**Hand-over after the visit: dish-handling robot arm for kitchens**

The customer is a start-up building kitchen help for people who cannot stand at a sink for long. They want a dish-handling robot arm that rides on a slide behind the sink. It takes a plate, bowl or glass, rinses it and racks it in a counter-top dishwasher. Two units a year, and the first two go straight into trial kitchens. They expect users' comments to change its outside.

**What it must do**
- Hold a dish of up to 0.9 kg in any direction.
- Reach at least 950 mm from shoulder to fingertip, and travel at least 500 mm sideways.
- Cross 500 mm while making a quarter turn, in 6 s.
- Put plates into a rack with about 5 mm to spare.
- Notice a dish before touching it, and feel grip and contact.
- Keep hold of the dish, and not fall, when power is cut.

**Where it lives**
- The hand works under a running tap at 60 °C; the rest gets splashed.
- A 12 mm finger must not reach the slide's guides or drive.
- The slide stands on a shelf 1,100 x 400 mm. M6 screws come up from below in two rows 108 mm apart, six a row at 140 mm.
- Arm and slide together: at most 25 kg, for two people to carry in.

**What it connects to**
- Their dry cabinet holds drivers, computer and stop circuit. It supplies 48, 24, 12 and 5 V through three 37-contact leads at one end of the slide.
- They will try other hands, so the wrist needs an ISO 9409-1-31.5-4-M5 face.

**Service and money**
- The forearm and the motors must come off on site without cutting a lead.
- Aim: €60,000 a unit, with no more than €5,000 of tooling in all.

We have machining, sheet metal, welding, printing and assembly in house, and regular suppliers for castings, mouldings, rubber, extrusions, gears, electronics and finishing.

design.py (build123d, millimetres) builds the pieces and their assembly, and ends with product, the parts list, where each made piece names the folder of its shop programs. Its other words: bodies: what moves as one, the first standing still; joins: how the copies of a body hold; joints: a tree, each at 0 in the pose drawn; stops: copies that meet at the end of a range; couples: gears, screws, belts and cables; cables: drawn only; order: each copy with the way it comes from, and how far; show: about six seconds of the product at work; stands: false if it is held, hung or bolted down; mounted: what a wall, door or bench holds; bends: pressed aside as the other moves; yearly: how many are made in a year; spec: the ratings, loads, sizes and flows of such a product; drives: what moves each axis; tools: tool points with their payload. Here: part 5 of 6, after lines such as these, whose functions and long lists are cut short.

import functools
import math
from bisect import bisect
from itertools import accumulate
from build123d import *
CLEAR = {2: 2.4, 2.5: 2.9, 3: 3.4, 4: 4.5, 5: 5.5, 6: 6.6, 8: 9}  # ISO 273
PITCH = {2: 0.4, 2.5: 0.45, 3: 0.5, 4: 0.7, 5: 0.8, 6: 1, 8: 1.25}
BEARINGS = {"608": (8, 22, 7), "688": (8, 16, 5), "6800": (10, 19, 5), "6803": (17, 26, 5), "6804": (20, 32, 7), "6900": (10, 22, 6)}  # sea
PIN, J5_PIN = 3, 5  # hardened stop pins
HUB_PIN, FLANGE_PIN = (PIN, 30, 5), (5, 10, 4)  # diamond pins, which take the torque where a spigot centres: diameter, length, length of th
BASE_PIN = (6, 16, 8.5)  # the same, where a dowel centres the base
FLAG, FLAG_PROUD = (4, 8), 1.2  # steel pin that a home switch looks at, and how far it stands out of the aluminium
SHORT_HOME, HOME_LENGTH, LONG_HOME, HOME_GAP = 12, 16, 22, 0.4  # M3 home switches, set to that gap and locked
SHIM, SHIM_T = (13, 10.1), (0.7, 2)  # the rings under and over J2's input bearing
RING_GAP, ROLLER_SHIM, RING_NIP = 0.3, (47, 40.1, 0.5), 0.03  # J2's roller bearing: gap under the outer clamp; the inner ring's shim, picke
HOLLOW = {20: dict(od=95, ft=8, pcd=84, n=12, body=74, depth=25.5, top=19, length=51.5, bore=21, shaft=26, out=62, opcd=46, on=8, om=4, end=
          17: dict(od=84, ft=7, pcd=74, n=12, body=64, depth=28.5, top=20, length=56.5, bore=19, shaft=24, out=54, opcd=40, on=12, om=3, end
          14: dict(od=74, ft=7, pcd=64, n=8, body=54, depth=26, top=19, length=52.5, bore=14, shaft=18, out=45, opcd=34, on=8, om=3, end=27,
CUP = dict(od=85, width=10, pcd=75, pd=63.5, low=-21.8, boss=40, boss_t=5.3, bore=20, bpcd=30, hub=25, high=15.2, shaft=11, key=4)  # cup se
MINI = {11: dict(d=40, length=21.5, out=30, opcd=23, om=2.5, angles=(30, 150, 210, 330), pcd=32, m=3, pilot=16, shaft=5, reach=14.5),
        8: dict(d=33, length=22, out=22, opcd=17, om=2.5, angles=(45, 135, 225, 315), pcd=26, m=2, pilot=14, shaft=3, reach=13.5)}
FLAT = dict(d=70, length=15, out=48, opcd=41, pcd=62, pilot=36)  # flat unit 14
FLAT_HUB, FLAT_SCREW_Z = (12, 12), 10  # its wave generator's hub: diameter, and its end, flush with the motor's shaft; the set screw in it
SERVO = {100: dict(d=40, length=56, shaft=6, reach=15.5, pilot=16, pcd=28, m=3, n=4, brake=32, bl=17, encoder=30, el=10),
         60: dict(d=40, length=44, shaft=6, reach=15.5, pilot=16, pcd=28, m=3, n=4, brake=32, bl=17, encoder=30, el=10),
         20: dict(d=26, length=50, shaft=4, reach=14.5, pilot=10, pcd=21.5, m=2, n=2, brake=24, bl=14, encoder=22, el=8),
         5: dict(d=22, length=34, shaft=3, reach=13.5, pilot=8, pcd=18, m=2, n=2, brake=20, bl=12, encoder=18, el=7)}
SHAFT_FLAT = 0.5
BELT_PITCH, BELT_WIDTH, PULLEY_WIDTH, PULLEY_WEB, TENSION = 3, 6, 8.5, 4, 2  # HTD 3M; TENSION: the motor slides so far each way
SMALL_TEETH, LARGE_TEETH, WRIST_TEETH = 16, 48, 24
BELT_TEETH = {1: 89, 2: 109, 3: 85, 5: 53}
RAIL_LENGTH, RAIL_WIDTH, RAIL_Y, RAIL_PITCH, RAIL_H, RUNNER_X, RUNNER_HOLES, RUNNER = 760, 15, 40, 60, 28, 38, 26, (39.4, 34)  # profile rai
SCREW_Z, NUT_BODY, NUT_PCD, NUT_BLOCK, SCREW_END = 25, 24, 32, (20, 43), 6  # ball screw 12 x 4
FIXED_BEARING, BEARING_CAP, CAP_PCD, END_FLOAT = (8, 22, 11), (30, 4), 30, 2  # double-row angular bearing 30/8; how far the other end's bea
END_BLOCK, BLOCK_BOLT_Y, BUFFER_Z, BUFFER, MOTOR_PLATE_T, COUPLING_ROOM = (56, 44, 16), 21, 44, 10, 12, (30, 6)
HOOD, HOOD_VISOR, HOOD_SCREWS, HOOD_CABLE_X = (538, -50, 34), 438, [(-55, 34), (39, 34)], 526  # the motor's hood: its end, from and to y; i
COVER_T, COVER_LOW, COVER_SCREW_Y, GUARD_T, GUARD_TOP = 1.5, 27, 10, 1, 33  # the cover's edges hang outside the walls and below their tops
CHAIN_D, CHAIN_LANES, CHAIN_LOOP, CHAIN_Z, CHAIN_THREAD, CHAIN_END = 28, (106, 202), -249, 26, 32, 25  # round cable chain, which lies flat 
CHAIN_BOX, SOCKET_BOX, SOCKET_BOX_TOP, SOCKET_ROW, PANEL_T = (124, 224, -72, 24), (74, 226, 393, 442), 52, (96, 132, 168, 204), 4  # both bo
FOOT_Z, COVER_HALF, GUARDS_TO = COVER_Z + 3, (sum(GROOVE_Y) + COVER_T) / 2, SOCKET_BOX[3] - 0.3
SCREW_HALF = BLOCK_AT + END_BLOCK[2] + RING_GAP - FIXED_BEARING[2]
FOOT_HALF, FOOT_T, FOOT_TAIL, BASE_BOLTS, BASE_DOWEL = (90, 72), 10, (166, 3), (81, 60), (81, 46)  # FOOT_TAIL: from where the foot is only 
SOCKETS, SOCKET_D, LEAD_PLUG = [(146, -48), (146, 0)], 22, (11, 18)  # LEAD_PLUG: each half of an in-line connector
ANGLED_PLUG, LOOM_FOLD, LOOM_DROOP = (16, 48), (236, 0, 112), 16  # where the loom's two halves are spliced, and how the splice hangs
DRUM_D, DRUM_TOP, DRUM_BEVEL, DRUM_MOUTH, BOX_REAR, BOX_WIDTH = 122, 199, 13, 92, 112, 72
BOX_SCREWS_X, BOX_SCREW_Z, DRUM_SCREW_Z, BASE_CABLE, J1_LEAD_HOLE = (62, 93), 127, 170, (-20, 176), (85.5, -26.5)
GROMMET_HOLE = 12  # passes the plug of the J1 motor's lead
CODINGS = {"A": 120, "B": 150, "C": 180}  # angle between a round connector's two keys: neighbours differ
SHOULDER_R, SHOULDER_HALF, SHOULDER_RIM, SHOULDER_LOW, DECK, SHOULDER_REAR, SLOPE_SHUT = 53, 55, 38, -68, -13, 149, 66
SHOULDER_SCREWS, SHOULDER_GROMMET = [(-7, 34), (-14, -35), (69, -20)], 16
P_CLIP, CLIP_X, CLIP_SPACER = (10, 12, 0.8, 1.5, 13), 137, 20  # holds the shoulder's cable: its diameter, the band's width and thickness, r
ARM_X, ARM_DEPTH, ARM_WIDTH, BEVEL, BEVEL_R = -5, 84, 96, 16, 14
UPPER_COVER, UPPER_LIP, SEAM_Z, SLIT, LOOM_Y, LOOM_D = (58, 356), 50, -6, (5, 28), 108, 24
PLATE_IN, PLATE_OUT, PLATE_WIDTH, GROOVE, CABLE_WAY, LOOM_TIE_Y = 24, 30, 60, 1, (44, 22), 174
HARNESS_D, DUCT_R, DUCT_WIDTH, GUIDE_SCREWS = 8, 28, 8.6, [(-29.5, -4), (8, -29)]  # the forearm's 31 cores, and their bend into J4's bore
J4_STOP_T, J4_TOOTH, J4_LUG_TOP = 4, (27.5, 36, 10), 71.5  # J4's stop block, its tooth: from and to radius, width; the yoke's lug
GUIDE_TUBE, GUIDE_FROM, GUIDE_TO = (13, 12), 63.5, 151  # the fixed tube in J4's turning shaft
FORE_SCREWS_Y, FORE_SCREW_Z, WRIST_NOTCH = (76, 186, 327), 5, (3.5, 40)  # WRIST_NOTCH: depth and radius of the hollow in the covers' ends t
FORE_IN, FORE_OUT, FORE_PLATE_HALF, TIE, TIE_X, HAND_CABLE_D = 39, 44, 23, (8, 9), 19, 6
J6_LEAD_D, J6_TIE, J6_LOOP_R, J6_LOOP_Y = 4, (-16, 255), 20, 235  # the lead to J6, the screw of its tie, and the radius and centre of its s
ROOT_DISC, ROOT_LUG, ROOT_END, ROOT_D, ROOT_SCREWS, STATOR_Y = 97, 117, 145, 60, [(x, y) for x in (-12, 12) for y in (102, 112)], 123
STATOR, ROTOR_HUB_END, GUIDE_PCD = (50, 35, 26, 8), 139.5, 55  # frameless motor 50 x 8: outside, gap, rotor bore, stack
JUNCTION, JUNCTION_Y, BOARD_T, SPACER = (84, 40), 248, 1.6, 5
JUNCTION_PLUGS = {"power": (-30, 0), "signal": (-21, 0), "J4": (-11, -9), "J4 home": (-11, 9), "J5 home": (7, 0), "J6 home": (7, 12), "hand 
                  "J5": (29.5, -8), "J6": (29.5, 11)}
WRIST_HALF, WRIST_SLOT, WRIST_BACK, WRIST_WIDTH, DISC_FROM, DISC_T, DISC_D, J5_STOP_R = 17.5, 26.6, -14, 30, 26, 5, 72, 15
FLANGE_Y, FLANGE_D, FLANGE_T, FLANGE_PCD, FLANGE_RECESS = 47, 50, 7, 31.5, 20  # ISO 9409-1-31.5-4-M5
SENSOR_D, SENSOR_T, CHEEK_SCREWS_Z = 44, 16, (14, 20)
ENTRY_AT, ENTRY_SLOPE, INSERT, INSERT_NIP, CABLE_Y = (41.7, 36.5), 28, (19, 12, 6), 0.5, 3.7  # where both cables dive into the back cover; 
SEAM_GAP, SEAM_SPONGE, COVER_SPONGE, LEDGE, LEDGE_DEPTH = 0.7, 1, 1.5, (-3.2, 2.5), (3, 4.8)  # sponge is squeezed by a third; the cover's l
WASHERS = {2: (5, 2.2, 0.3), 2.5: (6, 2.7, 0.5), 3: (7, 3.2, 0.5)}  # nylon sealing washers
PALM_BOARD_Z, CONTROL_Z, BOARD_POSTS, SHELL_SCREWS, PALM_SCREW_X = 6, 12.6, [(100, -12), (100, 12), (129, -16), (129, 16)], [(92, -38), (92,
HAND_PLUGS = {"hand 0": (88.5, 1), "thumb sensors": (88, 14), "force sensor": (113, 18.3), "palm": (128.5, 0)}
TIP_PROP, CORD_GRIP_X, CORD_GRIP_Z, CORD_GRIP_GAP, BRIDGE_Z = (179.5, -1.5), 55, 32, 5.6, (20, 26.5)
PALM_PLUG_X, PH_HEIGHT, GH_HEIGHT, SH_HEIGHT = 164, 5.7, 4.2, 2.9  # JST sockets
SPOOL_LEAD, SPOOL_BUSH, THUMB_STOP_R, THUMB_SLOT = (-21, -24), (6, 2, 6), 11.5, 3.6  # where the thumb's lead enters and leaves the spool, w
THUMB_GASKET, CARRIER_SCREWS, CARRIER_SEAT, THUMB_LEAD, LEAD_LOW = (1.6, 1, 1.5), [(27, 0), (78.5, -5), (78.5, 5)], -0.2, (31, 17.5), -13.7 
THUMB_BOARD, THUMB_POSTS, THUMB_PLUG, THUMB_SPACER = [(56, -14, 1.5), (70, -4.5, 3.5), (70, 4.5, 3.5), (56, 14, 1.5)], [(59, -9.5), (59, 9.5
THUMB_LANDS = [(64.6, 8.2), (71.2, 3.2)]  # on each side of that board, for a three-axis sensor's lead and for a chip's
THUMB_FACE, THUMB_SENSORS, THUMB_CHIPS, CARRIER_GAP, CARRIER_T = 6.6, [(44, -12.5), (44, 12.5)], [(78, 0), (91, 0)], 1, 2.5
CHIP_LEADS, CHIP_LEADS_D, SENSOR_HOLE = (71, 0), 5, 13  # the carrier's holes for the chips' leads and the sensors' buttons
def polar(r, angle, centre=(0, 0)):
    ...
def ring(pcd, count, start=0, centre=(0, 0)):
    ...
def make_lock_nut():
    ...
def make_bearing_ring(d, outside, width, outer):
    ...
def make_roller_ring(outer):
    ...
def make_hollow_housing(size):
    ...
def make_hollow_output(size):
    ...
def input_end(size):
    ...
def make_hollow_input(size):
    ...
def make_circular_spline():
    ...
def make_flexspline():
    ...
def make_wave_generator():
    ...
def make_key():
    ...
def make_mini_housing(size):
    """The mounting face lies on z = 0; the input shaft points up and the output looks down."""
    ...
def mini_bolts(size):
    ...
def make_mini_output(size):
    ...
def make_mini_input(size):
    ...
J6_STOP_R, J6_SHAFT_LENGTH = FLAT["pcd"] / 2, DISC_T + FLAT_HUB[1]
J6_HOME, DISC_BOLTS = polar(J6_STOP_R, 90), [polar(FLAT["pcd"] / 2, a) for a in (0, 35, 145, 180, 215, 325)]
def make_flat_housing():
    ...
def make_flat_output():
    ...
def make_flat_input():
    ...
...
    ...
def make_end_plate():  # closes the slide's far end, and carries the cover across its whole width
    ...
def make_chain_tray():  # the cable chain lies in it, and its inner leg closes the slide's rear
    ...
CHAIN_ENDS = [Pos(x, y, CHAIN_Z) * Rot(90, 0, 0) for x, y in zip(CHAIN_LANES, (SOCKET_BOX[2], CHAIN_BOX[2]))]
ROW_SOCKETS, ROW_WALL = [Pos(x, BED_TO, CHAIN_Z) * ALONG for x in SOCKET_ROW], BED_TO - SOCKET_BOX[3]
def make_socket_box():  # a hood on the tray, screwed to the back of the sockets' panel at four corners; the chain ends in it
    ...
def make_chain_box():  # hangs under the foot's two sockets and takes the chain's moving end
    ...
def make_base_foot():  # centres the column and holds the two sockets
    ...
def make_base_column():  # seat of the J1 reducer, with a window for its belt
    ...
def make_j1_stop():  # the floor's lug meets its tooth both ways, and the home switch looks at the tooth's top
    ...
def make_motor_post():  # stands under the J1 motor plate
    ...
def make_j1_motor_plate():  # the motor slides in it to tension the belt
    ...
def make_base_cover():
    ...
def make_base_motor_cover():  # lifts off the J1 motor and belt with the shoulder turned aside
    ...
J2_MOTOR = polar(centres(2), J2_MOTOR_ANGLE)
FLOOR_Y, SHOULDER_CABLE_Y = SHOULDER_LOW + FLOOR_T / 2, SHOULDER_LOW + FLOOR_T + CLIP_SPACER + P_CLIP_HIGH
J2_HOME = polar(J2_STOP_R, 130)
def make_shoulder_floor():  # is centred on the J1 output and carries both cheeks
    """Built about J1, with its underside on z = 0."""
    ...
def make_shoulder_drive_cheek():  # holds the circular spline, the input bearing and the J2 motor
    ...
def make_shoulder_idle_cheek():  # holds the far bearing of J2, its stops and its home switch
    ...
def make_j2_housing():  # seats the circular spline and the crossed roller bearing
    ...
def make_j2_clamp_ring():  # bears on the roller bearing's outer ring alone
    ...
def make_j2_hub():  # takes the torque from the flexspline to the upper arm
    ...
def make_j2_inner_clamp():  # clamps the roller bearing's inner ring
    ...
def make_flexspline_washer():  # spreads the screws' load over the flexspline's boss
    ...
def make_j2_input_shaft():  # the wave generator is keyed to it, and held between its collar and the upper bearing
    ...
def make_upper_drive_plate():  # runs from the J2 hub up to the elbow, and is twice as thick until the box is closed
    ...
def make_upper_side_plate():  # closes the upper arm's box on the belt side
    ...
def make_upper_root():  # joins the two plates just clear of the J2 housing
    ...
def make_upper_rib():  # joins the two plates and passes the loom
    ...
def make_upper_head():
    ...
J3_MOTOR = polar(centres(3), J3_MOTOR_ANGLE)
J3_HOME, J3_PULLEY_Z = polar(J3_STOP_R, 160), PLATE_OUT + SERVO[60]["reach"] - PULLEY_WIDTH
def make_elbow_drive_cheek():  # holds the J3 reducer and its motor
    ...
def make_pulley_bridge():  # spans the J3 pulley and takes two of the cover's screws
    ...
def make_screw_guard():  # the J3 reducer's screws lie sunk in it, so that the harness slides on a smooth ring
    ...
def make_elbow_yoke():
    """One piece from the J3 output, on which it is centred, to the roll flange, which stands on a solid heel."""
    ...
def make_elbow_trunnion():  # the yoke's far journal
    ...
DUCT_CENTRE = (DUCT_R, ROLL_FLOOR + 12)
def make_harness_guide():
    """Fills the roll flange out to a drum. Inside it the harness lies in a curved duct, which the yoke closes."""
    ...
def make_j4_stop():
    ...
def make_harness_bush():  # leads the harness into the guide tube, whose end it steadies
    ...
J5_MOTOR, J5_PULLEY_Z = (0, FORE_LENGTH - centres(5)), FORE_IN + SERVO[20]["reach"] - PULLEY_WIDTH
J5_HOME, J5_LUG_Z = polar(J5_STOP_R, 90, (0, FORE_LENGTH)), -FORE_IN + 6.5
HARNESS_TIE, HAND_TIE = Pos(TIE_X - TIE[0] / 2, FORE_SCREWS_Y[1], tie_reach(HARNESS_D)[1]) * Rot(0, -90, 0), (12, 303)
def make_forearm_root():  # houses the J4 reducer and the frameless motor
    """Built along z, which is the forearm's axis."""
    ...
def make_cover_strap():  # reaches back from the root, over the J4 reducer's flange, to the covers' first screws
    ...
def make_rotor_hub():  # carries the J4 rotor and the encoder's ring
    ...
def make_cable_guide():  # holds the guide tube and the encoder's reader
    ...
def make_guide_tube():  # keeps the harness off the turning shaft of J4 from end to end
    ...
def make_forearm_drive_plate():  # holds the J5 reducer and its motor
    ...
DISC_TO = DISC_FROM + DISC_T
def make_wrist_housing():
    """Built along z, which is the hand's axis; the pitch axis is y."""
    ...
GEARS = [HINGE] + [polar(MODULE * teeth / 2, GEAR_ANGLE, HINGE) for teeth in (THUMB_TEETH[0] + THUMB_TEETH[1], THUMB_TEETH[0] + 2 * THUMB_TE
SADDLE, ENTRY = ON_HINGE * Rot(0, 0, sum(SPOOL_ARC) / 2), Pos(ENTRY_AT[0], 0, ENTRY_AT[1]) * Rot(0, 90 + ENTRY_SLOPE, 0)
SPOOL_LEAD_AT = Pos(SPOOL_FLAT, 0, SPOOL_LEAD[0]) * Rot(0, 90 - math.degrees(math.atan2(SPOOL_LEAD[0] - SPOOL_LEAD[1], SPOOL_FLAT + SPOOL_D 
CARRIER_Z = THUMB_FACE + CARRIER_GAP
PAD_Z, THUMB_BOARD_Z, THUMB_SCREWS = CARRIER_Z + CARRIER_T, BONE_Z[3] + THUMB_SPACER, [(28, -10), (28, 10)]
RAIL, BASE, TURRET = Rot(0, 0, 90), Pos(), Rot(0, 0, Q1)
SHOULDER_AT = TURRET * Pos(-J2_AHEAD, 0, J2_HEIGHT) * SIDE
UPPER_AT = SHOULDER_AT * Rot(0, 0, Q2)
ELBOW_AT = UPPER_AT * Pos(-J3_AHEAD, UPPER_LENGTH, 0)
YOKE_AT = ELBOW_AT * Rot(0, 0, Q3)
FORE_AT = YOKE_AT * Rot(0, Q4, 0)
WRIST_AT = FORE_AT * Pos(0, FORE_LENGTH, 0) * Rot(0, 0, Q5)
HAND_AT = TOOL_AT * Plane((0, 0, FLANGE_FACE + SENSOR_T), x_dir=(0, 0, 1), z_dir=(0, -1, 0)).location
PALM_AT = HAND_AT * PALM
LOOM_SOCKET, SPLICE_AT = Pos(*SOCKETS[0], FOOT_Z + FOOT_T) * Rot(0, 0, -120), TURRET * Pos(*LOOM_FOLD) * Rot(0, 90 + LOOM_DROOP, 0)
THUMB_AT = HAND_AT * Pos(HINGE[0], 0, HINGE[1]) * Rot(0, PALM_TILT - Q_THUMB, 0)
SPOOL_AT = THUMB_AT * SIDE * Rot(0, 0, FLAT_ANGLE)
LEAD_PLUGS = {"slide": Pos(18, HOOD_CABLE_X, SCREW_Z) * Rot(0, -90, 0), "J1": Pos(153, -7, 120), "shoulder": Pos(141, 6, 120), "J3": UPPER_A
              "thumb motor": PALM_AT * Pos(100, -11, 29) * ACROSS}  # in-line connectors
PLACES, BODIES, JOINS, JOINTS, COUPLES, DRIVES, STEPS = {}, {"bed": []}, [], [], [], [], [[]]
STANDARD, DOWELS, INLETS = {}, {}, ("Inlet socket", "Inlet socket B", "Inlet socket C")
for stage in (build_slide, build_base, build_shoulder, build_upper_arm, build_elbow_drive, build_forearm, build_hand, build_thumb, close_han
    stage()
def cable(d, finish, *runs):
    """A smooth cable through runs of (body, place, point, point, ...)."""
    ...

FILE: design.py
def lay_cables():
    s, u, e, k, f, w, h, p, b = SHOULDER_AT, UPPER_AT, ELBOW_AT, YOKE_AT, FORE_AT, WRIST_AT, HAND_AT, PALM_AT, THUMB_AT
    black, grey, pale = "black rubber", "dark grey plastic", "#d9dbe2 plastic"
    foot, loom_z, on_board = FOOT_Z + FOOT_T, tie_reach(LOOM_D)[0] - PLATE_IN, THUMB_BOARD_Z + BOARD_T
    tied = [(TIE_X - TIE[0] / 2 - tie_reach(HARNESS_D)[0], FORE_SCREWS_Y[1] + y, 0) for y in (-4, 4)]
    junction = {name: (-y, JUNCTION_Y + x, SPACER + BOARD_T - FORE_IN + (GH_HEIGHT if name in ("signal", "J5 home", "J6 home") else PH_HEIGHT)) for name, (x, y) in JUNCTION_PLUGS.items()}
    control = {name: (x, y, CONTROL_Z + BOARD_T + (GH_HEIGHT if name in ("hand 0", "force sensor") else SH_HEIGHT)) for name, (x, y) in HAND_PLUGS.items()}
    tie_x, tie_z = HAND_TIE[0] + tie_reach(2 * HAND_CABLE_D)[1], FORE_IN - tie_reach(2 * HAND_CABLE_D)[0]
    j6_x, j6_y, j6_z = J6_TIE[0] - tie_reach(J6_LEAD_D)[1], J6_TIE[1], FORE_IN - tie_reach(J6_LEAD_D)[0]
    j6_tied = [(j6_x, j6_y + y, j6_z) for y in (4, -4)]
    j6_loop = [*[(j6_x, *polar(J6_LOOP_R, angle, (J6_LOOP_Y, j6_z - J6_LOOP_R))) for angle in range(90, 271, 45)], (j6_x, j6_y, j6_z - 2 * J6_LOOP_R)]
    bend, lying, turn = (CHAIN_LANES[1] - CHAIN_LANES[0]) / 2, GUARD_T + CHAIN_D / 2, 32
    in_socket, from_plug = [(0, 0, -LEAD_PLUG[1] - 3), (0, 0, -LEAD_PLUG[1])], [(0, 0, LEAD_PLUG[1]), (0, 0, LEAD_PLUG[1] + 3)]
    harness = cable(HARNESS_D, grey, ("upper arm", LEAD_PLUGS["forearm"], *from_plug), ("upper arm", u, (4, 305, -1), (14, 338, -4), (27, 365, -6), (33, 397, -7), (22, 444, -7), (-9, 465, -12), (-26, 464, -16)),
                    ("yoke", k, (33, 40, -1), *[(*polar(DUCT_R, angle, DUCT_CENTRE), 0) for angle in (250, 235, 220, 200, 180)]),
                    ("forearm", f, (0, DUCT_CENTRE[1] + 2, 0), (0, 120, 0), (0.5, GUIDE_TO, 0), (4, 169, 0), *tied))

    def hand_cable(name, side, rise, corner, crest, fall, *tail):
        """It leaves the forearm in the cover's corner, outside the wrist's sweep, and has 314 mm from tie to entry, of which J5 and J6 at their ends take at most 281."""
        return cable(HAND_CABLE_D, black, ("forearm", f, junction[name], *rise, *[(tie_x, HAND_TIE[1] + y, tie_z + side * HAND_CABLE_D / 2) for y in (-4, 3)], *corner), ("wrist", w, crest),
                     ("hand", h, *fall), ("hand", h * ENTRY, *[(0, side * CABLE_Y, z) for z in (-8, 1)]), ("hand", h, (CORD_GRIP_X, side * CABLE_Y, CORD_GRIP_Z)), *tail)

    power = hand_cable("hand 1", -1, [(0, 265.5, -4), (16.5, 274.5, 17.5)], [(26.5, 326.5, 26.5), (35, 357, 42), (39.5, 383, 39)], (44.5, 43, 56.5), [(0.5, -57, 64.5), (26.5, -6, 47.5)],
                       ("hand", p, (64.5, -8.5, 31.5)), ("hand", LEAD_PLUGS["thumb motor"], *in_socket))
    signals = hand_cable("hand 0", 1, [(17, 266, -4), (24, 277.5, 26)], [(26.5, 327.5, 35), (30, 356.5, 47.5), (35, 382.5, 43.5)], (38, 39, 55.5), [(-3, -55, 71), (24.5, 1, 49.5)],
                         ("hand", p, (63, 3, 33), (80, 1, 26), control["hand 0"]))
    return {
        "chain": cable(CHAIN_D, "black plastic", ("bed", CHAIN_ENDS[0], (0, 0, CHAIN_END - 14), (0, 0, CHAIN_END + 5)), ("bed", BASE, *[(CHAIN_LANES[0], y, lying + 0.3) for y in (283, 263)]),
                       ("base", Pos(CHAIN_LANES[0] + bend, CHAIN_LOOP, lying + 0.3), (-bend, 20, 0), *[(*polar(bend, angle), 0) for angle in range(180, 361, 30)], (bend, 20, 0), (bend, 50, 0)),
                       ("base", CHAIN_ENDS[1], (0, 0, CHAIN_END + 5), (0, 0, CHAIN_END - 14))),
        "slide tail": cable(6, black, ("bed", ROW_SOCKETS[0], (0, 0, 22)),
                            ("bed", Pos(SOCKET_ROW[0] - turn, HOOD_CABLE_X - turn, 0), *[(*polar(turn, angle), CHAIN_Z) for angle in (0, 10, 45)], (*polar(turn, 80), SCREW_Z)),
                            ("bed", BASE, *[(x, HOOD_CABLE_X, SCREW_Z) for x in (56, 44)]), ("bed", LEAD_PLUGS["slide"], *in_socket)),
        "slide": cable(5, black, ("bed", LEAD_PLUGS["slide"], *from_plug), ("bed", BASE, *[(x, y, SCREW_Z) for x, y in ((-19, 521), (-24, 510), (-24, 495), (-20.3, 483))])),
        "far limit": cable(2, grey, ("bed", RAIL, (-LIMIT_X - 16, -22.4, 9.5), (-362, -25, 9.3), *[(x, -25.3, 9.2) for x in (-345, -340, 340, 345)], (370, -25.3, 9.4), (383, -30.5, 12.5), (395, -38, 16), (420, -43, 16), (450, -43, 16), (490, -42, 19), (526, -41, 24))),
        "near limit": cable(2, grey, ("bed", RAIL, (LIMIT_X + 18, -22, 15), (383, -29.5, 16), (395, -38, 18), (420, -43, 18), (450, -43, 18), (490, -42, 21), (526, -41, 26))),
        "J1 tail": cable(5, black, ("base", BASE, (151, -5, foot + 22)), ("base", LEAD_PLUGS["J1"], *in_socket)),
        "J1": cable(5, black, ("base", LEAD_PLUGS["J1"], *from_plug), ("base", BASE, (149, -12, 163), (131, -21, 174), *[(BOX_REAR + x, *BASE_CABLE) for x in (3, -4)], (89, -25, 164),
                                                                      (*J1_LEAD_HOLE, 148), (*J1_LEAD_HOLE, 124), (85, -25.5, 115), (84.5, -20.3, 105))),
        "shoulder tail": cable(10, black, ("base", BASE, (141, 5, foot + 22)), ("base", LEAD_PLUGS["shoulder"], *in_socket)),
        "shoulder": cable(10, black, ("base", LEAD_PLUGS["shoulder"], *from_plug), ("base", BASE, (141, 13, 168), (147, 50, 188), (158, 91, 160), (166, 93, 111), (184, 66, 78), (194, 24, 82), (190, -10, 116), (187, -40, 162)),
                          ("shoulder", s, (226, -64, 5), (203, -39, 5), (176, -31, 1), *[(x, SHOULDER_CABLE_Y, 0) for x in (SHOULDER_REAR + 4, CLIP_X, J2_MOTOR[0] + 19.5)])),
        "J1 home": cable(2, grey, ("shoulder", s, (10, -52.6, 0), (12, -50.4, -1.5), (20, -49.5, -6), (45, -52, -12), (70, -46, -14), (J2_MOTOR[0] - 20, J2_MOTOR[1] - 2, -14))),
        "J2 home": cable(2, grey, ("shoulder", s, (J2_HOME[0] + 1.5, J2_HOME[1], -49.9), (0, 18, -49.5), (50, -14, -49), (68, -32, -49), (J2_MOTOR[0] - 15, J2_MOTOR[1], -46.5))),
        "loom slack": cable(12, black, ("base", LOOM_SOCKET, (ANGLED_PLUG[0], 0, ANGLED_PLUG[1]), (ANGLED_PLUG[0] + 10, 0, ANGLED_PLUG[1])),
                            ("base", BASE, (108, -107, 124), (94, -164, 133), (112, -205, 111), (143, -203, 72), (156, -165, 53), (148, -122, 60), (139, -94, 78))),
        "loom tail": cable(LOOM_D, black, ("base", BASE, (139, -94, 78), (147, -86, 102), (171, -82, 116)), ("base", SPLICE_AT, (3, 0, -22))),
        "loom splice": cable(40, black, ("base", SPLICE_AT, (0, 0, -24), (0, 0, 10))),
        "loom": cable(LOOM_D, black, ("base", SPLICE_AT, (-4, 0, -22)), ("base", TURRET, (195, 0, 142)), ("upper arm", TURRET, (162, 13, 192), (117, 19, 256), (64, 13, 321)),
                      ("upper arm", u, (ARM_X + ARM_DEPTH / 2, LOOM_Y, SEAM_Z), (7, 134, -6), (ARM_X, LOOM_TIE_Y - 8, loom_z), (ARM_X, LOOM_TIE_Y + 2, loom_z))),
        "J3 tail": cable(7, grey, ("upper arm", u, (-10, LOOM_TIE_Y + 2, -5), (-12, 198, 0)), ("upper arm", LEAD_PLUGS["J3"], *in_socket)),
        "J3": cable(7, grey, ("upper arm", LEAD_PLUGS["J3"], *from_plug), ("upper arm", u, (-12, 313, 0), (-9, 364, 0))),
        "J3 home": cable(2, grey, ("upper arm", e, (J3_HOME[0] + 1.5, J3_HOME[1], -41.7), (20, 5, -41), (50, 0, -40), (J3_MOTOR[0] - 11, J3_MOTOR[1] + 10, -38))),
        "forearm tail": cable(HARNESS_D, grey, ("upper arm", u, (0, LOOM_TIE_Y + 2, -5), (3, 198, 0)), ("upper arm", LEAD_PLUGS["forearm"], *in_socket)),
        "forearm": harness,
        "forearm power": cable(5, grey, ("forearm", f, tied[1], (6, 199, -1.5), (2.5, 213, -12), junction["power"])),
        "forearm signals": cable(3, grey, ("forearm", f, tied[1], (6, 203, 1.5), (2.5, 221, -9), junction["signal"])),
        "elbow sleeve": {"d": 18, "finish": black, "through": harness["through"][4:7]},
        "elbow wrap": {"d": 11, "finish": pale, "through": harness["through"][6:10]},
        "J4": cable(3.5, grey, ("forearm", f, (19, STATOR_Y + 14.5, -13.3), (18, 148, -12.6), (11.5, 176, -14), (9, 205, -15), (9, 229, -16), junction["J4"])),
        "J4 encoder": cable(2, grey, ("forearm", f, (18, 142.5, -4), (17, 144, -7.5), (15.5, 151.5, -12.5), (15.5, 157, -12.5))),
        "J4 home": cable(2, grey, ("forearm", f, (29.6, J4_LUG_TOP + FLAG_PROUD + HOME_GAP + LONG_HOME, -12.2), (30.5, 110, -12.6), (29, 150, -14), (12, 176, -22), (-5, 198, -20), (-9, 216, -16), (-9, 232, -18), junction["J4 home"])),
        "J5": cable(4, grey, ("forearm", f, junction["J5"], (6, 285, -14), (0, J5_MOTOR[1] - 13, -9))),
        "J5 home": cable(2, grey, ("forearm", f, (0, J5_HOME[1] - 1.5, -49.5), (0, 370, -48), (0, 355, -44), (0, 343, -37.5), (0, 310, -35.5), (-1, 297, -29), (-2, 286, -21), (1, 273, -18), (1.5, 260, -19), junction["J5 home"])),
        "J6": cable(J6_LEAD_D, black, ("forearm", f, *j6_tied, *j6_loop, (-26, 305, -11), (-30, 328, -14), (-23, 341, -23), (-8, 346, -25), (4, 350, -16), (5, 356, -4)), ("wrist", w, (-13, -4, 4))),
        "J6 home": cable(2, grey, ("wrist", w, (0, DISC_TO + 1, -J6_STOP_R), (0, 26, -J6_STOP_R), (-4, 20, -29), (-16, 17, -22), (-19, 12, -8), (-13, 8, 0))),
        "J6 tail": cable(3.5, grey, ("forearm", f, j6_tied[0], (-26.5, 263, 32.5), (-20, 278, 18), (-13, 280, -5), junction["J6"])),
        "J6 home tail": cable(2, grey, ("forearm", f, j6_tied[0], (-26, 264, 32), (-20, 272, 19), (-13, 258, -10), junction["J6 home"])),
        "hand 1": power,
        "hand 0": signals,
        "wrist tape": {"d": 14, "finish": black, "through": [[body, [round((i + j) / 2, 2) for i, j in zip(one, other)], heading]
                                                             for (body, one, heading), (_, other, _) in zip(power["through"][8:10], signals["through"][8:10])]},
        "wrist earth": cable(2, black, ("wrist", w, (41.5, 41, 56), (46, 36, 38), (44, 22, 24), (36, 18, 18), (28, 22, 18))),
        "force sensor": cable(2, grey, ("hand", h, (-3, 0, 0), (9, 0, 0), (15, 4, 5), (18, 13, 13), (26, 19, 17), (55, 20, 14)), ("hand", p, (78, 21, 25), (103, 21, 25), control["force sensor"])),
        "thumb motor": cable(2.5, grey, ("hand", h, (GEARS[2][0] + 11, 2, GEARS[2][1] + 1), (54, 5, 8)), ("hand", p, (78, 6, 21), (116, 11, 28), (129, 6, 29), (132, -2, 29), (127, -9.5, 29)), ("hand", LEAD_PLUGS["thumb motor"], *from_plug[::-1])),
        "thumb sensors": cable(SPOOL_BUSH[1], grey, ("thumb", b, (THUMB_PLUG[0] - 3, 0, on_board + 1.5), (46, 0, 4.5), (37, 0.5, 5), (32, 7.5, 5.5), (30.5, 16, 2), (*THUMB_LEAD, -2), (*THUMB_LEAD, -6), (29, 17.5, -10), (22, 19, -12.5), (16.5, 20, -11.5)),
                               ("thumb", SPOOL_AT * SPOOL_LEAD_AT, (0, 0, 1), (0, 0, -8), (0, 0, -28)),
                               ("hand", h, (23.5, 26, -7), (26, 26.5, 10), (40, 25, 14), (58, 18, 14)), ("hand", p, (80, 14, 24), control["thumb sensors"])),
        **{f"pad sensor {n}": cable(1.2, grey, ("thumb", b, (x + 7.6, y - 2.4 * side, 5), (56, 6.5 * side, 5.6), (61, 6.2 * side, 5.4), (THUMB_LANDS[0][0], THUMB_LANDS[0][1] * side, on_board)))
           for n, ((x, y), side) in enumerate(zip(THUMB_SENSORS, (-1, 1)))},
        **{name: cable(1, grey, ("thumb", b, *run, (CHIP_LEADS[0] + 2.2, 0.8 * side, PAD_Z + 0.6), (CHIP_LEADS[0], 0.6 * side, CARRIER_Z + 1), (CHIP_LEADS[0], 1.5 * side, 5.5), (THUMB_LANDS[1][0], THUMB_LANDS[1][1] * side, on_board)))
           for name, side, run in (("thumb chip", -1, [(THUMB_CHIPS[0][0] - 1, -0.5, PAD_Z + 0.5)]), ("tip chip", 1, [(x, y, PAD_Z + 0.5) for x, y in ((THUMB_CHIPS[1][0] - 1, 0), (84, 1.6), (78, 2.1))]))},
        "palm": cable(2.5, grey, ("hand", p, control["palm"], (136, 0, 23), (153, 0, 18), (PALM_PLUG_X, 0, PALM_BOARD_Z + BOARD_T + SH_HEIGHT))),
    }


# Supply rails, all from the control cabinet, which holds the mains side, the servo drivers and the two-channel stop circuit that cuts the 48 V and drops the brakes.
# Each rail is isolated from the mains and fused in the cabinet; the cables' screens earth the frame through the sockets' shells, and the wrist by "wrist earth":
#   48 V, 8 A and 24 A peak: motors.   24 V, 1.5 A: brakes, home and limit switches.   12 V, 0.5 A: the hand.   5 V, 1 A, backed by a battery: encoders.
# The encoders are absolute over many turns, so no axis searches for its zero when it is switched on. Only after a motor or the battery is changed is an axis jogged by eye to
# its mark and zeroed: J1 to J6 on the edge of a home switch, the slide on a limit switch, and the thumb on its stop pin. Either limit switch opens the stop circuit.
# The cabinet and its three leads are left out
# Socket box 1, 2:      the slide's plug, wired straight to the cabinet's first lead: "slide tail" and "slide": 60 W motor (4 A peak), its brake and encoder, to driver 0; "far limit", "near limit".
# Socket box 3, 4:      the cabinet's other leads, which go on in the "chain" to the chain box and the base's two sockets.
# Base socket 2:        "J1 tail" and "J1": 60 W motor (4 A), brake and encoder, to driver 1.
#                       "shoulder tail" and "shoulder": 100 W motor of J2 (6.5 A, three contacts a phase), brake and encoder, to driver 2; "J1 home" and "J2 home" to inputs 1 and 2.
# Base socket 1:        "loom slack" and "loom tail", spliced under tape to "loom", which divides in the upper arm into
#                       "J3 tail" and "J3": 60 W motor (4 A), brake and encoder, to driver 3; "J3 home" to input 3; and
#                       "forearm tail" and "forearm", over the elbow and through J4's bore, and as "forearm power" and "forearm signals" to the junction board, which has plugs for
#                       "J4" (1.5 A) with "J4 encoder", "J5" (1.3 A, with its brake) and "J6" (1.3 A), to drivers 4 to 6; their home switches, to inputs 4 to 6;
#                       "hand 0": 12 V and RS-485 for the control board; "hand 1" and "thumb motor": its motor (0.5 A) and encoder, to driver 7, and its brake, on J5's brake output.
# Each tail ends in an in-line connector, whose halves pass every hole on their way. No 48 V lies on the hand's boards.
# In the hand the control board reads "force sensor", by "palm" the 17 sensors of the palm board, and by "thumb sensors" (5 V and I2C) the thumb's board,
# to which the two "pad sensor" leads, "thumb chip" and "tip chip" are soldered. On each board, and wherever round connectors lie within reach of each other, unlike circuits have unlike plugs.
# The loops behind the base feed out for the whole of J1 and J2, and the loop beside the wrist for J5 and J6. "J6" is tied in the forearm, where its loop feeds out for J5.
CABLES = list(lay_cables().values())


# ======================================================================== The parts list

def tapped(d, points, z0, z1, male=False, pitch=None):
    return [{"male": male, "d": d, "pitch": pitch or PITCH[d], "from": [x, y, z0], "to": [x, y, z1]} for x, y in points]


def bought(name, grams, finish="bright steel", material="alloy steel", threads=None, **more):
    return {"bought": name, "grams": grams, "finish": finish, "material": material, **({"threads": threads} if threads else {}), **more}


def made(names, material, finish, **more):
    return {name: {"folder": name.lower().replace(" ", "_"), "material": material, "finish": finish, **more} for name in names}


def hollow_pieces(axis, size, torque, grams):
    u, name = HOLLOW[size], f"strain wave reducer, hollow unit {size}, 100 to 1, {torque} N m, bore {HOLLOW[size]['bore']}"
    return {f"{axis} reducer housing": bought(name, grams[0], "grey steel"),
            f"{axis} reducer output": bought(name, grams[1], threads=tapped(u["om"], ring(u["opcd"], u["on"]), u["top"], u["top"] - 1.5 * u["om"])),
            f"{axis} reducer input": bought(name, grams[2], threads=tapped(3, ring(u["ipcd"], 6), input_end(size), input_end(size) + 4.5))}


def mini_pieces(axis, size, torque, grams, wet=False):
    u, name = MINI[size], f"strain wave reducer, sealed mini unit {size} with output bearings, {'nickel plated, IP65, ' * wet}100 to 1, {torque} N m average"
    return {f"{axis} reducer housing": bought(name, grams[0], "nickel" if wet else "grey steel", threads=tapped(u["m"], ring(u["pcd"], 4), 0, -6.5)),
            f"{axis} reducer output": bought(name, grams[1], "nickel" if wet else "bright steel", threads=tapped(u["om"], mini_bolts(size), -u["length"], 6 - u["length"])),
            f"{axis} reducer input": bought(name, grams[2])}


def motor_pieces(piece, watts, rating, grams, can="alloy steel"):
    m, name = SERVO[watts], f"brushless servo motor {SERVO[watts]['d']} x {SERVO[watts]['length']}, 48 V {watts} W, {rating}"
    pieces = {piece + " stator": bought(name, grams[0], "blackened steel", can, tapped(m["m"], ring(m["pcd"], m["n"], 90), 0, -6)),
              piece + " rotor": bought(name, grams[1]), piece + " encoder": bought(name, grams[2], "black plastic", "PBT-GF30")}
    return pieces | ({piece + " brake": bought(name, grams[3], "grey steel")} if len(grams) > 3 else {})


def pulley(teeth, bore, grams, set_screw=True):
    hole = [{"male": False, "d": 3, "pitch": 0.5, "from": [bore / 2, 0, PULLEY_WIDTH / 2], "to": [teeth * BELT_PITCH / (2 * math.pi) - 0.4, 0, PULLEY_WIDTH / 2]}]
    return bought(f"timing pulley HTD 3M, {teeth} teeth, 6 mm belt, " + (f"bore {bore}" if set_screw else f"recess {bore} with three screw holes"), grams, "aluminium", "aluminium 6061", hole * set_screw)


WET_SCREWS = [f"Cap screw M{m}x{length}" for m, length in ((2, 5), (2.5, 8), (2.5, 10), (3, 8), (3, 10), (3, 14))]  # the sizes that the wrist and the thumb use
WET_PINS = ((PIN, 12), (J5_PIN, 24))
ALUMINIUM, OFF_WHITE = "aluminium 6061-T6", "#d8dacd paint"
CUP_SET, FLAT_UNIT = "strain wave reducer, cup component set 25, 160 to 1, 67 N m", "strain wave reducer, flat unit 14 with sealed crossed roller bearing, nickel plated, IP65, 100 to 1, 5.4 N m"
RAIL_SET, SCREW_SET = f"profile rail and double-sealed carriage 15, hard chrome plated, {RAIL_LENGTH} long, 11.4 kN", f"ball screw and sealed nut 12 x 4, hard chrome plated, thread {2 * SCREW_HALF + END_FLOAT:.0f} long, 8.8 kN, ends ground to 8 k5, and to 8 h6 with M8 x 1 and 6 h6"
ROLLER_SET, FRAMELESS = "crossed roller bearing 40 x 65 x 10, sealed, 10.6 kN", "frameless brushless motor, stator 50, stack 8, rotor bore 26, 48 V, 0.25 N m"
RING_ENCODER, SOCKET = "magnetic ring encoder 42, bore 26, 5 V, multi-turn absolute, 4096 steps, two-wire serial", "circular panel socket M22, sealed, 37 contacts of 5 A"
PIECES = {
    **made(["Bed", "Screw block", "Bearing cap", "Slide motor plate", "Nut block", "Carriage", "Base foot", "Base column", "Motor post", "J1 motor plate", "Shoulder floor", "Shoulder drive cheek",
            "Shoulder idle cheek", "J2 housing", "J2 clamp ring", "J2 inner clamp", "Upper drive plate", "Upper side plate", "Upper root", "Upper rib", "Elbow drive cheek", "Elbow idle cheek",
            "Pulley bridge", "Screw guard", "Forearm root", "Rotor hub", "Forearm drive plate", "Forearm idle plate", "Forearm tie", "Wrist housing", "Hand frame",
            "Thumb drive plate", "Thumb bearing plate"], ALUMINIUM, "aluminium"),
    **made(["Slide cover", "Splash wall", "End plate", "Chain tray"], "aluminium 5052-H32", "aluminium"),
    **made(["Chain box", "Socket box", "Motor hood"], "PA12", "dark grey paint"),
    **made(["Thumb spool", "Thumb bone"], ALUMINIUM, "white paint"),
    **made(["Upper head", "Elbow yoke"], ALUMINIUM, "#2a2a2c paint"),
    **made(["Harness guide"], "PA12", "#2a2a2c paint"),
    **made(["J2 hub", "Flexspline washer", "J2 input shaft", "Elbow trunnion", "Wrist trunnion", "Tool flange", "Idler pin", "Thumb pinion", "Thumb wheel", "J1 stop", "J4 stop"], "stainless steel 303", "stainless steel"),
    **made(["Thumb idler"], "brass C360", "brass"),
    **made(["Cable guide", "Harness bush"], "acetal (POM)", "white plastic"),
    **made(["Base cover", "Base motor cover"], "PA12", OFF_WHITE),
    **made(["Upper cover", "Upper far cover", "Forearm cover", "Forearm far cover"], "resin", OFF_WHITE),
    **made(["Shoulder cover", "Shoulder far cover", "Elbow cover", "Elbow far cover"], "resin", OFF_WHITE, inside="#8a6a32 plastic"),
    **made(["Palm shell", "Back shell", "Back cover", "Thumb"], "PA12", "white paint"),  # bears hot rinse water, knocks and tapping screws
    **made(["Pad carrier", "Guide tube", "Cover strap"], "stainless steel 304", "stainless steel"),
    **made(["Thumb pad"], "rubber EPDM", "#7f9fd0 rubber"),
    **made(["Palm pad", "Spool seal"], "rubber EPDM", "#8c8c90 rubber"),
    **made(["Window"], "acrylic", "clear"),
    **made(["Junction board", "Palm board", "Control board", "Thumb board"], "FR4", "green plastic"),  # varnished against damp; the hand's seals keep the rinse water out
    **hollow_pieces("J1", 20, 40, (938, 276, 120)), **hollow_pieces("J3", 17, 24, (680, 200, 120)), **hollow_pieces("J4", 14, 7.8, (483, 142, 74)),
    **mini_pieces("J5", 11, 8.9, (90, 42, 18), wet=True), **mini_pieces("Thumb", 8, 3.3, (55, 22, 9)),
    "J2 reducer circular spline": bought(CUP_SET, 210, "grey steel", "cast iron"),
    "J2 reducer flexspline": bought(CUP_SET, 84),
    "J2 reducer wave generator": bought(CUP_SET, 126, threads=[{"male": False, "d": 4, "pitch": 0.7, "from": [0, CUP["shaft"] / 2, 12.5], "to": [0, CUP["hub"] / 2, 12.5]}]),
    "J2 roller bearing outer ring": bought(ROLLER_SET, 93, material="bearing steel"),
    "J2 roller bearing inner ring": bought(ROLLER_SET, 67, material="bearing steel"),
    "J6 reducer housing": bought(FLAT_UNIT, 210, "nickel", threads=tapped(3, DISC_BOLTS, 0, 7) + tapped(3, [J6_HOME], 0, FLAT["length"])),
    "J6 reducer output": bought(FLAT_UNIT, 90, "nickel", threads=tapped(3, ring(FLAT["opcd"], 4), FLAT["length"] + 1, FLAT["length"] - 5)),
    "J6 reducer input": bought(FLAT_UNIT, 30, threads=[{"male": False, "d": 2, "pitch": PITCH[2], "from": [SERVO[20]["shaft"] / 2 - SHAFT_FLAT, 0, FLAT_SCREW_Z], "to": [FLAT_HUB[0] / 2, 0, FLAT_SCREW_Z]}]),
    **motor_pieces("Motor 100 W", 100, "0.2 N m at 4800 rpm, with 24 V spring brake 0.4 N m and multi-turn absolute encoder", (280, 100, 15, 80)),
    **motor_pieces("Motor 60 W", 60, "0.16 N m at 3600 rpm, with 24 V spring brake 0.4 N m and multi-turn absolute encoder", (215, 80, 15, 80)),
    **motor_pieces("Motor 20 W", 20, "0.062 N m at 3000 rpm, with 24 V spring brake 0.1 N m and multi-turn absolute encoder", (100, 35, 8, 35)),
    **motor_pieces("Motor 20 W plain", 20, f"0.062 N m at 3000 rpm, stainless can, shaft {J6_SHAFT_LENGTH} long, with multi-turn absolute encoder, all IP65", (100, 34, 8), "stainless steel 304"),
    **motor_pieces("Motor 5 W", 5, "0.024 N m at 2000 rpm, 3000 rpm unloaded, with 24 V spring brake 0.03 N m and multi-turn absolute encoder", (48, 17, 5, 18)),
    "J4 motor stator": bought(FRAMELESS, 84, "copper", "electrical steel"),
    "J4 motor rotor": bought(FRAMELESS, 32, "grey steel"),
    "J4 encoder ring": bought(RING_ENCODER, 9, "blackened steel"),
    "J4 encoder reader": bought(RING_ENCODER, 1, "black plastic", "PBT-GF30", tapped(2, [(0, 0)], 0, 4)),
    "J1 pulley": pulley(LARGE_TEETH, HOLLOW[20]["end"], 22, False), "J3 pulley": pulley(LARGE_TEETH, HOLLOW[17]["end"], 23, False),
    "J2 pulley": pulley(LARGE_TEETH, BEARINGS["6900"][0], 34), "J5 pulley": pulley(WRIST_TEETH, 5, 8),
    "Pulley 16 bore 6": pulley(SMALL_TEETH, 6, 3), "Pulley 16 bore 4": pulley(SMALL_TEETH, 4, 3),
    **{f"J{axis} belt": bought(f"timing belt round-tooth 3 mm, 6 wide, endless, {teeth * BELT_PITCH} long, {teeth} teeth", round(teeth * 0.04, 1), "black rubber", "rubber", flexible=True) for axis, teeth in BELT_TEETH.items()},
    "Roller shim": bought("shim ring 40 x 47 x 0.5, from a set in steps of 0.02", 1.9, material="spring steel"),
    **{name: bought(f"shim ring 10 x 13 x {t}", round(0.42 * t, 1), material="spring steel") for name, t in zip(("Shim ring", "Pulley spacer"), SHIM_T)},
    **{name: bought(f"hardened dowel pin {d} m6 x {length}, steel, ISO 8734", round(0.00617 * d * d * length, 2), "ground steel", "hardened steel, 60 HRC") for name, (d, length) in DOWELS.items()},
    **{f"Diamond pin {d}x{length}": bought(f"hardened diamond locating pin {d} m6 x {length}, g6 head {head} long, steel", round(0.00617 * d * d * (length - 0.3 * head), 2), "ground steel", "hardened steel, 60 HRC")
       for d, length, head in (HUB_PIN, FLANGE_PIN, BASE_PIN)},
    **{name: bought("nylon mounting-head tie, 150 long, for an M4 screw, 180 N", 0.8, "white plastic", "PA66") for name in ("Loom tie", "Harness tie", "Hand tie", "J6 tie")},
    "Lock nut": {"bought": "ISO4032 M3", "finish": "stainless steel", "material": "stainless steel 316"},
    "Key": bought("parallel key DIN 6885 A 4 x 4 x 12", 1.4),
    "Rail": bought(RAIL_SET, 1100, "chrome", "bearing steel"),
    "Rail carriage": bought(RAIL_SET, 180, "grey steel", threads=tapped(4, RUNNER_BOLTS, RAIL_H, RAIL_H - 6)),
    "Ball screw": bought(SCREW_SET, 650, "chrome", "bearing steel", threads=tapped(8, [(0, 0)], *SCREW_THREAD[::-1], True, 1)),
    "Bearing nut": bought("precision lock nut M8 x 1, 14 across flats x 6.5, with its locking screw", 5, "blackened steel", threads=tapped(8, [(0, 0)], 0, 6.5, False, 1)),
    **{f"Fixed bearing {race} ring": bought("double-row angular contact ball bearing 30/8, 8 x 22 x 11, sealed, 5.2 kN", grams, material="bearing steel") for race, grams in (("inner", 6), ("outer", 14))},
    "Ball nut": bought(SCREW_SET, 137, "grey steel", "bearing steel"),
    "Coupling": bought("clamp shaft coupling 19 x 26, bores 6 and 6, 1 N m", 17, "aluminium", "aluminium 7075"),
    "Buffer": bought("rubber buffer 10 x 10 with M4 stud", 3, "black rubber", "rubber", tapped(4, [(0, 0)], 0, -8, True)),
    **{piece: bought(f"inductive proximity switch M3 x {length}, range 1 mm, 24 V, PNP, IP67", round(0.05 * length, 1), threads=tapped(3, [(0, 0)], 0, length, True), material="stainless steel")
       for piece, length in (("Short home switch", SHORT_HOME), ("Home switch", HOME_LENGTH), ("Long home switch", LONG_HOME))},
    "Rib grommet": bought("oval rubber grommet for a slot 44 x 22 in 10 mm plate", 4, "black rubber", "rubber"),
    "Limit switch": bought("inductive proximity switch, block 20 x 9 x 11, range 2.5 mm, 24 V, normally closed, IP67", 4, "black plastic", "PBT-GF30"),
    "Cable bush": bought("slit nylon cable bush 8 x 6 x 22", 0.6, "white plastic", "PA6"),
    "Slide bush": bought("nylon cable bush 8 x 6 x 12", 0.3, "white plastic", "PA6"),
    **{name: bought(f"slit rubber grommet for a {hole} mm hole, {hole} x {bore}, 2.5 mm panel", 0.8, "black rubber", "rubber EPDM")
       for name, hole, bore in (("Slit grommet", GROMMET_HOLE, 5), ("Hood grommet", GROMMET_HOLE, 6), ("Shoulder grommet", SHOULDER_GROMMET, P_CLIP[0]))},
    "P-clip band": bought("rubber-lined P-clip 10 x 12, stainless, for an M5 screw", 5, "stainless steel", "stainless steel 304", flexible=True),
    "P-clip liner": bought("rubber-lined P-clip 10 x 12, stainless, for an M5 screw", 1.5, "black rubber", "rubber EPDM"),
    "Clip spacer": bought(f"spacer sleeve 10 x 5.3 x {CLIP_SPACER}", 3, "aluminium", "aluminium 6061"),
    "Chain end": bought("end fitting M32 x 1.5 for a round cable chain 28, bend radius 48, with strain relief", 14, "black plastic", "PA6", tapped(CHAIN_THREAD, [(0, 0)], 0, -12, True, 1.5)),
    "Chain nut": bought("nylon lock nut M32 x 1.5", 2, "black plastic", "PA6", tapped(CHAIN_THREAD, [(0, 0)], 0, 5, False, 1.5)),
    "Wrist bush": bought("nylon cable bush 3.3 x 2.4 x 5", 0.03, "white plastic", "PA6"),
    "Thumb bush": bought("nylon cable bush 5 x 3.6 x 2.5", 0.03, "white plastic", "PA6"),
    "Spool bush": bought("slit silicone sealing sleeve 6 x 2 x 6", 0.15, "white rubber", "silicone"),
    "Cable insert": bought("slit EPDM sealing insert 20 x 13 x 6 for two 6 mm cables", 1, "black rubber", "rubber EPDM"),
    **{name: bought(f"self-adhesive closed-cell EPDM sponge strip, {t} thick, laid to shape", 0.2, "light grey rubber", "foam") for name, t in (("Seam gasket", SEAM_SPONGE), ("Cover gasket", COVER_SPONGE), ("Thumb gasket", THUMB_GASKET[2]))},
    "Collar seal": {"bought": "ORING 39x2.5", "material": "rubber EPDM"},
    **{f"Sealing washer M{m}": {"bought": f"NYLON M{m}"} for m in WASHERS},
    **{name: bought(f"{SOCKET}, female, coding {coding}", 38, "nickel", "zinc", tapped(SOCKET_D, [(0, 0)], 0, -FOOT_T - 6, True, 1) + tapped(SOCKET_D, [(0, 0)], 11, 3, True, 1))
       for name, coding in zip(("Panel socket", "Panel socket B"), CODINGS)},
    **{name: bought(f"{SOCKET}, male, coding {coding}", 38, "nickel", "zinc", tapped(SOCKET_D, [(0, 0)], 0, -FOOT_T - 6, True, 1)) for name, coding in zip(INLETS, CODINGS)},  # each takes one of the cabinet's leads
    **{f"Lead {half}{mark}": bought(f"micro circular in-line connector 11 x 36, coding {coding}, latching, sealed, 31 contacts of 3 A", 3, "black plastic", "PPS-GF40")
       for half in ("socket", "plug") for mark, coding in zip(("", " B"), CODINGS)},
    "Socket nut": bought("panel nut M22 x 1", 6, "nickel", "brass", tapped(SOCKET_D, [(0, 0)], 0, 4, False, 1)),

    "Loom plug": bought("circular cable plug, coding A, screw collar M22, 37 contacts of 5 A, with cable clamp", 35, "black plastic", "PA6", tapped(SOCKET_D, [(0, 0)], 4, 11, False, 1)),
    "Angled plug": bought("circular cable plug, coding B, screw collar M22, angled shell, 37 contacts of 5 A, with cable clamp", 50, "black plastic", "PA6", tapped(SOCKET_D, [(0, 0)], 4, 11, False, 1)),
    "Force sensor": bought("six-axis force and torque sensor 44 x 16, 200 N, 8 N m, 12 V, RS-485, IP65", 75, material="aluminium 7075", threads=tapped(3, ring(FLANGE_PCD, 4), SENSOR_T, SENSOR_T - 7)),
    "Three-axis sensor": bought("three-axis force sensor 16 x 11, 100 N, 5 V, amplified, IP67", 5, material="aluminium 7075", threads=tapped(3, [(0, 0)], 0, 11)),
    "Pressure sensor": bought("button pressure sensor 12 x 2.8, resistive, 20 N", 0.6, "black plastic", "PBT-GF30"),
    "Proximity sensor": bought("infrared reflective proximity sensor 4 x 3 x 3", 0.1, "black plastic", "PBT-GF30"),
    "Touch chip": bought("three-axis MEMS touch sensor chip 2 x 2 x 0.8", 0.01, "grey steel", "silicon"),
    "Spacer 3x5": bought("spacer sleeve 6 x 3.2 x 5", 0.1, "white plastic", "PA6"),
    "Spacer 2x5": bought("spacer sleeve 5 x 2.4 x 5", 0.1, "white plastic", "PA6"),
    "Spacer 2x1": bought("spacer sleeve 4 x 2.2 x 1", 0.01, "white plastic", "PA6"),
    **{f"Bearing {size} {race} ring": {"bought": f"BEARING {size}"} for size in BEARINGS for race in ("inner", "outer")},
    **{f"Bearing 6800 {race} ring": {"bought": "BEARING 6800", "finish": "stainless steel", "material": "stainless steel 420"} for race in ("inner", "outer")},  # it faces the open wrist
    **{name: {"bought": standard, "finish": "bright steel"} for name, standard in STANDARD.items()},  # class 12.9; countersunk ones 10.9
    **{name: {"bought": standard, "finish": "blackened steel", "material": "stainless steel 304"} for name, standard in STANDARD.items() if name.startswith(("Button", "Tapping"))},  # A2, as they get wet
    **{name: {"bought": STANDARD[name], "finish": "stainless steel", "material": "stainless steel 316"} for name in WET_SCREWS},  # A4-80, set in thread-locker, which keeps the water out of the threads
    **{f"Dowel {d}x{length}": bought(f"hardened stainless dowel pin {d} m6 x {length}, ISO 8734 C1", round(0.00617 * d * d * length, 2), "stainless steel", "stainless steel 420") for d, length in WET_PINS},
}


def placed(piece, shape):
    return [place * shape for place in PLACES[piece]]


if __name__ == "__main__":
    assembly = Compound(children=[
        *placed("Bed", make_bed()),  # Bed
        *placed("Rail", make_rail()),  # Rail
        *placed("Rail carriage", make_runner()),  # Rail carriage
        *placed("Limit switch", make_limit_switch()),  # Limit switch
        *placed("Ball screw", make_ball_screw()),  # Ball screw
        *placed("Ball nut", make_ball_nut()),  # Ball nut
        *placed("Nut block", make_nut_block()),  # Nut block
        *placed("Screw block", make_screw_block()),  # Screw block
        *placed("Fixed bearing inner ring", make_bearing_ring(*FIXED_BEARING, False)),  # Fixed bearing inner ring
        *placed("Fixed bearing outer ring", make_bearing_ring(*FIXED_BEARING, True)),  # Fixed bearing outer ring
        *placed("Bearing nut", make_bearing_nut()),  # Bearing nut
        *placed("Bearing cap", make_bearing_cap()),  # Bearing cap
        *placed("Bearing 608 inner ring", make_bearing_ring(*BEARINGS["608"], False)),  # Bearing 608 inner ring
        *placed("Bearing 608 outer ring", make_bearing_ring(*BEARINGS["608"], True)),  # Bearing 608 outer ring
        *placed("Buffer", make_buffer()),  # Buffer
        *placed("Coupling", make_coupling()),  # Coupling
        *placed("Slide motor plate", make_slide_motor_plate()),  # Slide motor plate
        *placed("Slide bush", make_tube(8, 6, MOTOR_PLATE_T)),  # Slide bush
        *placed("Motor 60 W stator", make_motor_stator(60)),  # Motor 60 W stator
        *placed("Motor 60 W rotor", make_motor_rotor(60)),  # Motor 60 W rotor
        *placed("Motor 60 W brake", make_motor_brake(60)),  # Motor 60 W brake
        *placed("Motor 60 W encoder", make_motor_encoder(60)),  # Motor 60 W encoder
        *placed("Panel socket", make_panel_socket("A")),  # Panel socket
        *placed("Panel socket B", make_panel_socket("B")),  # Panel socket B
        *placed("Inlet socket", make_panel_socket("A")),  # Inlet socket
        *placed("Inlet socket B", make_panel_socket("B")),  # Inlet socket B
        *placed("Inlet socket C", make_panel_socket("C")),  # Inlet socket C
        *placed("Socket nut", make_tube(28, SOCKET_D, 4)),  # Socket nut
        *placed("Loom plug", make_loom_plug("A")),  # Loom plug
        *placed("Carriage", make_carriage()),  # Carriage
        *placed("End plate", make_end_plate()),  # End plate
        *placed("Splash wall", make_splash_wall()),  # Splash wall
        *placed("Chain tray", make_chain_tray()),  # Chain tray
        *placed("Socket box", make_socket_box()),  # Socket box
        *placed("Chain end", make_chain_end()),  # Chain end
        *placed("Chain nut", make_tube(38, CHAIN_THREAD, 5)),  # Chain nut
        *placed("Slide cover", make_slide_cover()),  # Slide cover
        *placed("Motor hood", make_motor_hood()),  # Motor hood
        *placed("Hood grommet", make_slit_grommet(GROMMET_HOLE, 6)),  # Hood grommet
        *placed("Chain box", make_chain_box()),  # Chain box
        *placed("Base foot", make_base_foot()),  # Base foot
        *placed("Base column", make_base_column()),  # Base column
        *placed("J1 reducer housing", make_hollow_housing(20)),  # J1 reducer housing
        *placed("J1 reducer output", make_hollow_output(20)),  # J1 reducer output
        *placed("J1 reducer input", make_hollow_input(20)),  # J1 reducer input
        *placed("J1 pulley", make_pulley(LARGE_TEETH, HOLLOW[20]["end"], HOLLOW[20]["ipcd"])),  # J1 pulley
        *placed("J1 stop", make_j1_stop()),  # J1 stop
        *placed("Motor post", make_motor_post()),  # Motor post
        *placed("J1 motor plate", make_j1_motor_plate()),  # J1 motor plate
        *placed("Cable bush", make_cable_bush()),  # Cable bush
        *placed("Pulley 16 bore 6", make_pulley(SMALL_TEETH, 6)),  # Pulley 16 bore 6
        *placed("J1 belt", make_belt(1)),  # J1 belt
        *placed("Angled plug", make_angled_plug("B")),  # Angled plug
        *placed("Base cover", make_base_cover()),  # Base cover
        *placed("Base motor cover", make_base_motor_cover()),  # Base motor cover
        *placed("Slit grommet", make_slit_grommet(GROMMET_HOLE, 5)),  # Slit grommet
        *placed("Lead socket", make_lead_socket("A")),  # Lead socket
        *placed("Lead plug", make_lead_plug("A")),  # Lead plug
        *placed("Lead socket B", make_lead_socket("B")),  # Lead socket B
        *placed("Lead plug B", make_lead_plug("B")),  # Lead plug B
        *placed("Shoulder floor", make_shoulder_floor()),  # Shoulder floor
        *placed("Clip spacer", make_tube(10, 5.3, CLIP_SPACER)),  # Clip spacer
        *placed("P-clip band", make_p_clip_band()),  # P-clip band
        *placed("P-clip liner", make_p_clip_liner()),  # P-clip liner
        *placed("Long home switch", make_home_switch(LONG_HOME)),  # Long home switch
        *placed("Lock nut", make_lock_nut()),  # Lock nut
        *placed("J2 housing", make_j2_housing()),  # J2 housing
        *placed("J2 roller bearing outer ring", make_roller_ring(True)),  # J2 roller bearing outer ring
        *placed("J2 roller bearing inner ring", make_roller_ring(False)),  # J2 roller bearing inner ring
        *placed("J2 clamp ring", make_j2_clamp_ring()),  # J2 clamp ring
        *placed("Roller shim", make_tube(*ROLLER_SHIM)),  # Roller shim
        *placed("J2 hub", make_j2_hub()),  # J2 hub
        *placed("J2 inner clamp", make_j2_inner_clamp()),  # J2 inner clamp
        *placed("Upper drive plate", make_upper_drive_plate()),  # Upper drive plate
        *placed("J2 reducer flexspline", make_flexspline()),  # J2 reducer flexspline
        *placed("Flexspline washer", make_flexspline_washer()),  # Flexspline washer
        *placed("Bearing 688 inner ring", make_bearing_ring(*BEARINGS["688"], False)),  # Bearing 688 inner ring
        *placed("Bearing 688 outer ring", make_bearing_ring(*BEARINGS["688"], True)),  # Bearing 688 outer ring
        *placed("J2 reducer circular spline", make_circular_spline()),  # J2 reducer circular spline
        *placed("J2 input shaft", make_j2_input_shaft()),  # J2 input shaft
        *placed("Key", make_key()),  # Key
        *placed("J2 reducer wave generator", make_wave_generator()),  # J2 reducer wave generator
        *placed("Shim ring", make_tube(*SHIM, SHIM_T[0])),  # Shim ring
        *placed("Shoulder drive cheek", make_shoulder_drive_cheek()),  # Shoulder drive cheek
        *placed("Bearing 6900 inner ring", make_bearing_ring(*BEARINGS["6900"], False)),  # Bearing 6900 inner ring
        *placed("Bearing 6900 outer ring", make_bearing_ring(*BEARINGS["6900"], True)),  # Bearing 6900 outer ring
        *placed("Pulley spacer", make_tube(*SHIM, SHIM_T[1])),  # Pulley spacer
        *placed("J2 pulley", make_pulley(LARGE_TEETH, BEARINGS["6900"][0])),  # J2 pulley
        *placed("Motor 100 W stator", make_motor_stator(100)),  # Motor 100 W stator
        *placed("Motor 100 W rotor", make_motor_rotor(100)),  # Motor 100 W rotor
        *placed("Motor 100 W brake", make_motor_brake(100)),  # Motor 100 W brake
        *placed("Motor 100 W encoder", make_motor_encoder(100)),  # Motor 100 W encoder
        *placed("J2 belt", make_belt(2)),  # J2 belt
        *placed("Shoulder idle cheek", make_shoulder_idle_cheek()),  # Shoulder idle cheek
        *placed("Bearing 6804 inner ring", make_bearing_ring(*BEARINGS["6804"], False)),  # Bearing 6804 inner ring
        *placed("Bearing 6804 outer ring", make_bearing_ring(*BEARINGS["6804"], True)),  # Bearing 6804 outer ring
        *placed("Home switch", make_home_switch()),  # Home switch
        *placed("Short home switch", make_home_switch(SHORT_HOME)),  # Short home switch
        *placed("Upper root", make_upper_root()),  # Upper root
        *placed("Upper rib", make_upper_rib()),  # Upper rib
        *placed("Upper head", make_upper_head()),  # Upper head
        *placed("Rib grommet", make_rib_grommet()),  # Rib grommet
        *placed("Loom tie", make_cable_tie(LOOM_D)),  # Loom tie
        *placed("Upper side plate", make_upper_side_plate()),  # Upper side plate
        *placed("Elbow drive cheek", make_elbow_drive_cheek()),  # Elbow drive cheek
        *placed("J3 reducer housing", make_hollow_housing(17)),  # J3 reducer housing
        *placed("J3 reducer output", make_hollow_output(17)),  # J3 reducer output
        *placed("J3 reducer input", make_hollow_input(17)),  # J3 reducer input
        *placed("Screw guard", make_screw_guard()),  # Screw guard
        *placed("J3 pulley", make_pulley(LARGE_TEETH, HOLLOW[17]["end"], HOLLOW[17]["ipcd"])),  # J3 pulley
        *placed("J3 belt", make_belt(3)),  # J3 belt
        *placed("Pulley bridge", make_pulley_bridge()),  # Pulley bridge
        *placed("Forearm root", make_forearm_root()),  # Forearm root
        *placed("J4 reducer housing", make_hollow_housing(14)),  # J4 reducer housing
        *placed("J4 reducer output", make_hollow_output(14)),  # J4 reducer output
        *placed("J4 reducer input", make_hollow_input(14)),  # J4 reducer input
        *placed("J4 stop", make_j4_stop()),  # J4 stop
        *placed("Rotor hub", make_rotor_hub()),  # Rotor hub
        *placed("J4 motor rotor", make_tube(STATOR[1] - 1.2, STATOR[2], STATOR[3])),  # J4 motor rotor
        *placed("J4 motor stator", make_frameless_stator()),  # J4 motor stator
        *placed("J4 encoder ring", make_tube(42, STATOR[2], 1.5)),  # J4 encoder ring
        *placed("Cable guide", make_cable_guide()),  # Cable guide
        *placed("Guide tube", make_guide_tube()),  # Guide tube
        *placed("J4 encoder reader", make_j4_encoder_reader()),  # J4 encoder reader
        *placed("Elbow yoke", make_elbow_yoke()),  # Elbow yoke
        *placed("Elbow trunnion", make_elbow_trunnion()),  # Elbow trunnion
        *placed("Harness bush", make_harness_bush()),  # Harness bush
        *placed("Harness guide", make_harness_guide()),  # Harness guide
        *placed("Cover strap", make_cover_strap()),  # Cover strap
        *placed("Forearm drive plate", make_forearm_drive_plate()),  # Forearm drive plate
        *placed("J5 reducer housing", make_mini_housing(11)),  # J5 reducer housing
        *placed("J5 reducer output", make_mini_output(11)),  # J5 reducer output
        *placed("J5 reducer input", make_mini_input(11)),  # J5 reducer input
        *placed("J5 pulley", make_pulley(WRIST_TEETH, MINI[11]["shaft"])),  # J5 pulley
        *placed("Motor 20 W stator", make_motor_stator(20)),  # Motor 20 W stator
        *placed("Motor 20 W rotor", make_motor_rotor(20)),  # Motor 20 W rotor
        *placed("Motor 20 W brake", make_motor_brake(20)),  # Motor 20 W brake
        *placed("Motor 20 W encoder", make_motor_encoder(20)),  # Motor 20 W encoder
        *placed("Pulley 16 bore 4", make_pulley(SMALL_TEETH, 4)),  # Pulley 16 bore 4
        *placed("J5 belt", make_belt(5)),  # J5 belt
        *placed("Harness tie", make_cable_tie(HARNESS_D)),  # Harness tie
        *placed("Hand tie", make_cable_tie(2 * HAND_CABLE_D)),  # Hand tie
        *placed("J6 tie", make_cable_tie(J6_LEAD_D)),  # J6 tie
        *placed("Wrist housing", make_wrist_housing()),  # Wrist housing
        *placed("Wrist bush", make_tube(CLEAR[3] - 0.1, 2.4, DISC_T)),  # Wrist bush
        *placed("Motor 20 W plain stator", make_motor_stator(20)),  # Motor 20 W plain stator
        *placed("Motor 20 W plain rotor", make_motor_rotor(20, False, J6_SHAFT_LENGTH)),  # Motor 20 W plain rotor
        *placed("Motor 20 W plain encoder", make_motor_encoder(20)),  # Motor 20 W plain encoder
        *placed("J6 reducer housing", make_flat_housing()),  # J6 reducer housing
        *placed("J6 reducer output", make_flat_output()),  # J6 reducer output
        *placed("J6 reducer input", make_flat_input()),  # J6 reducer input
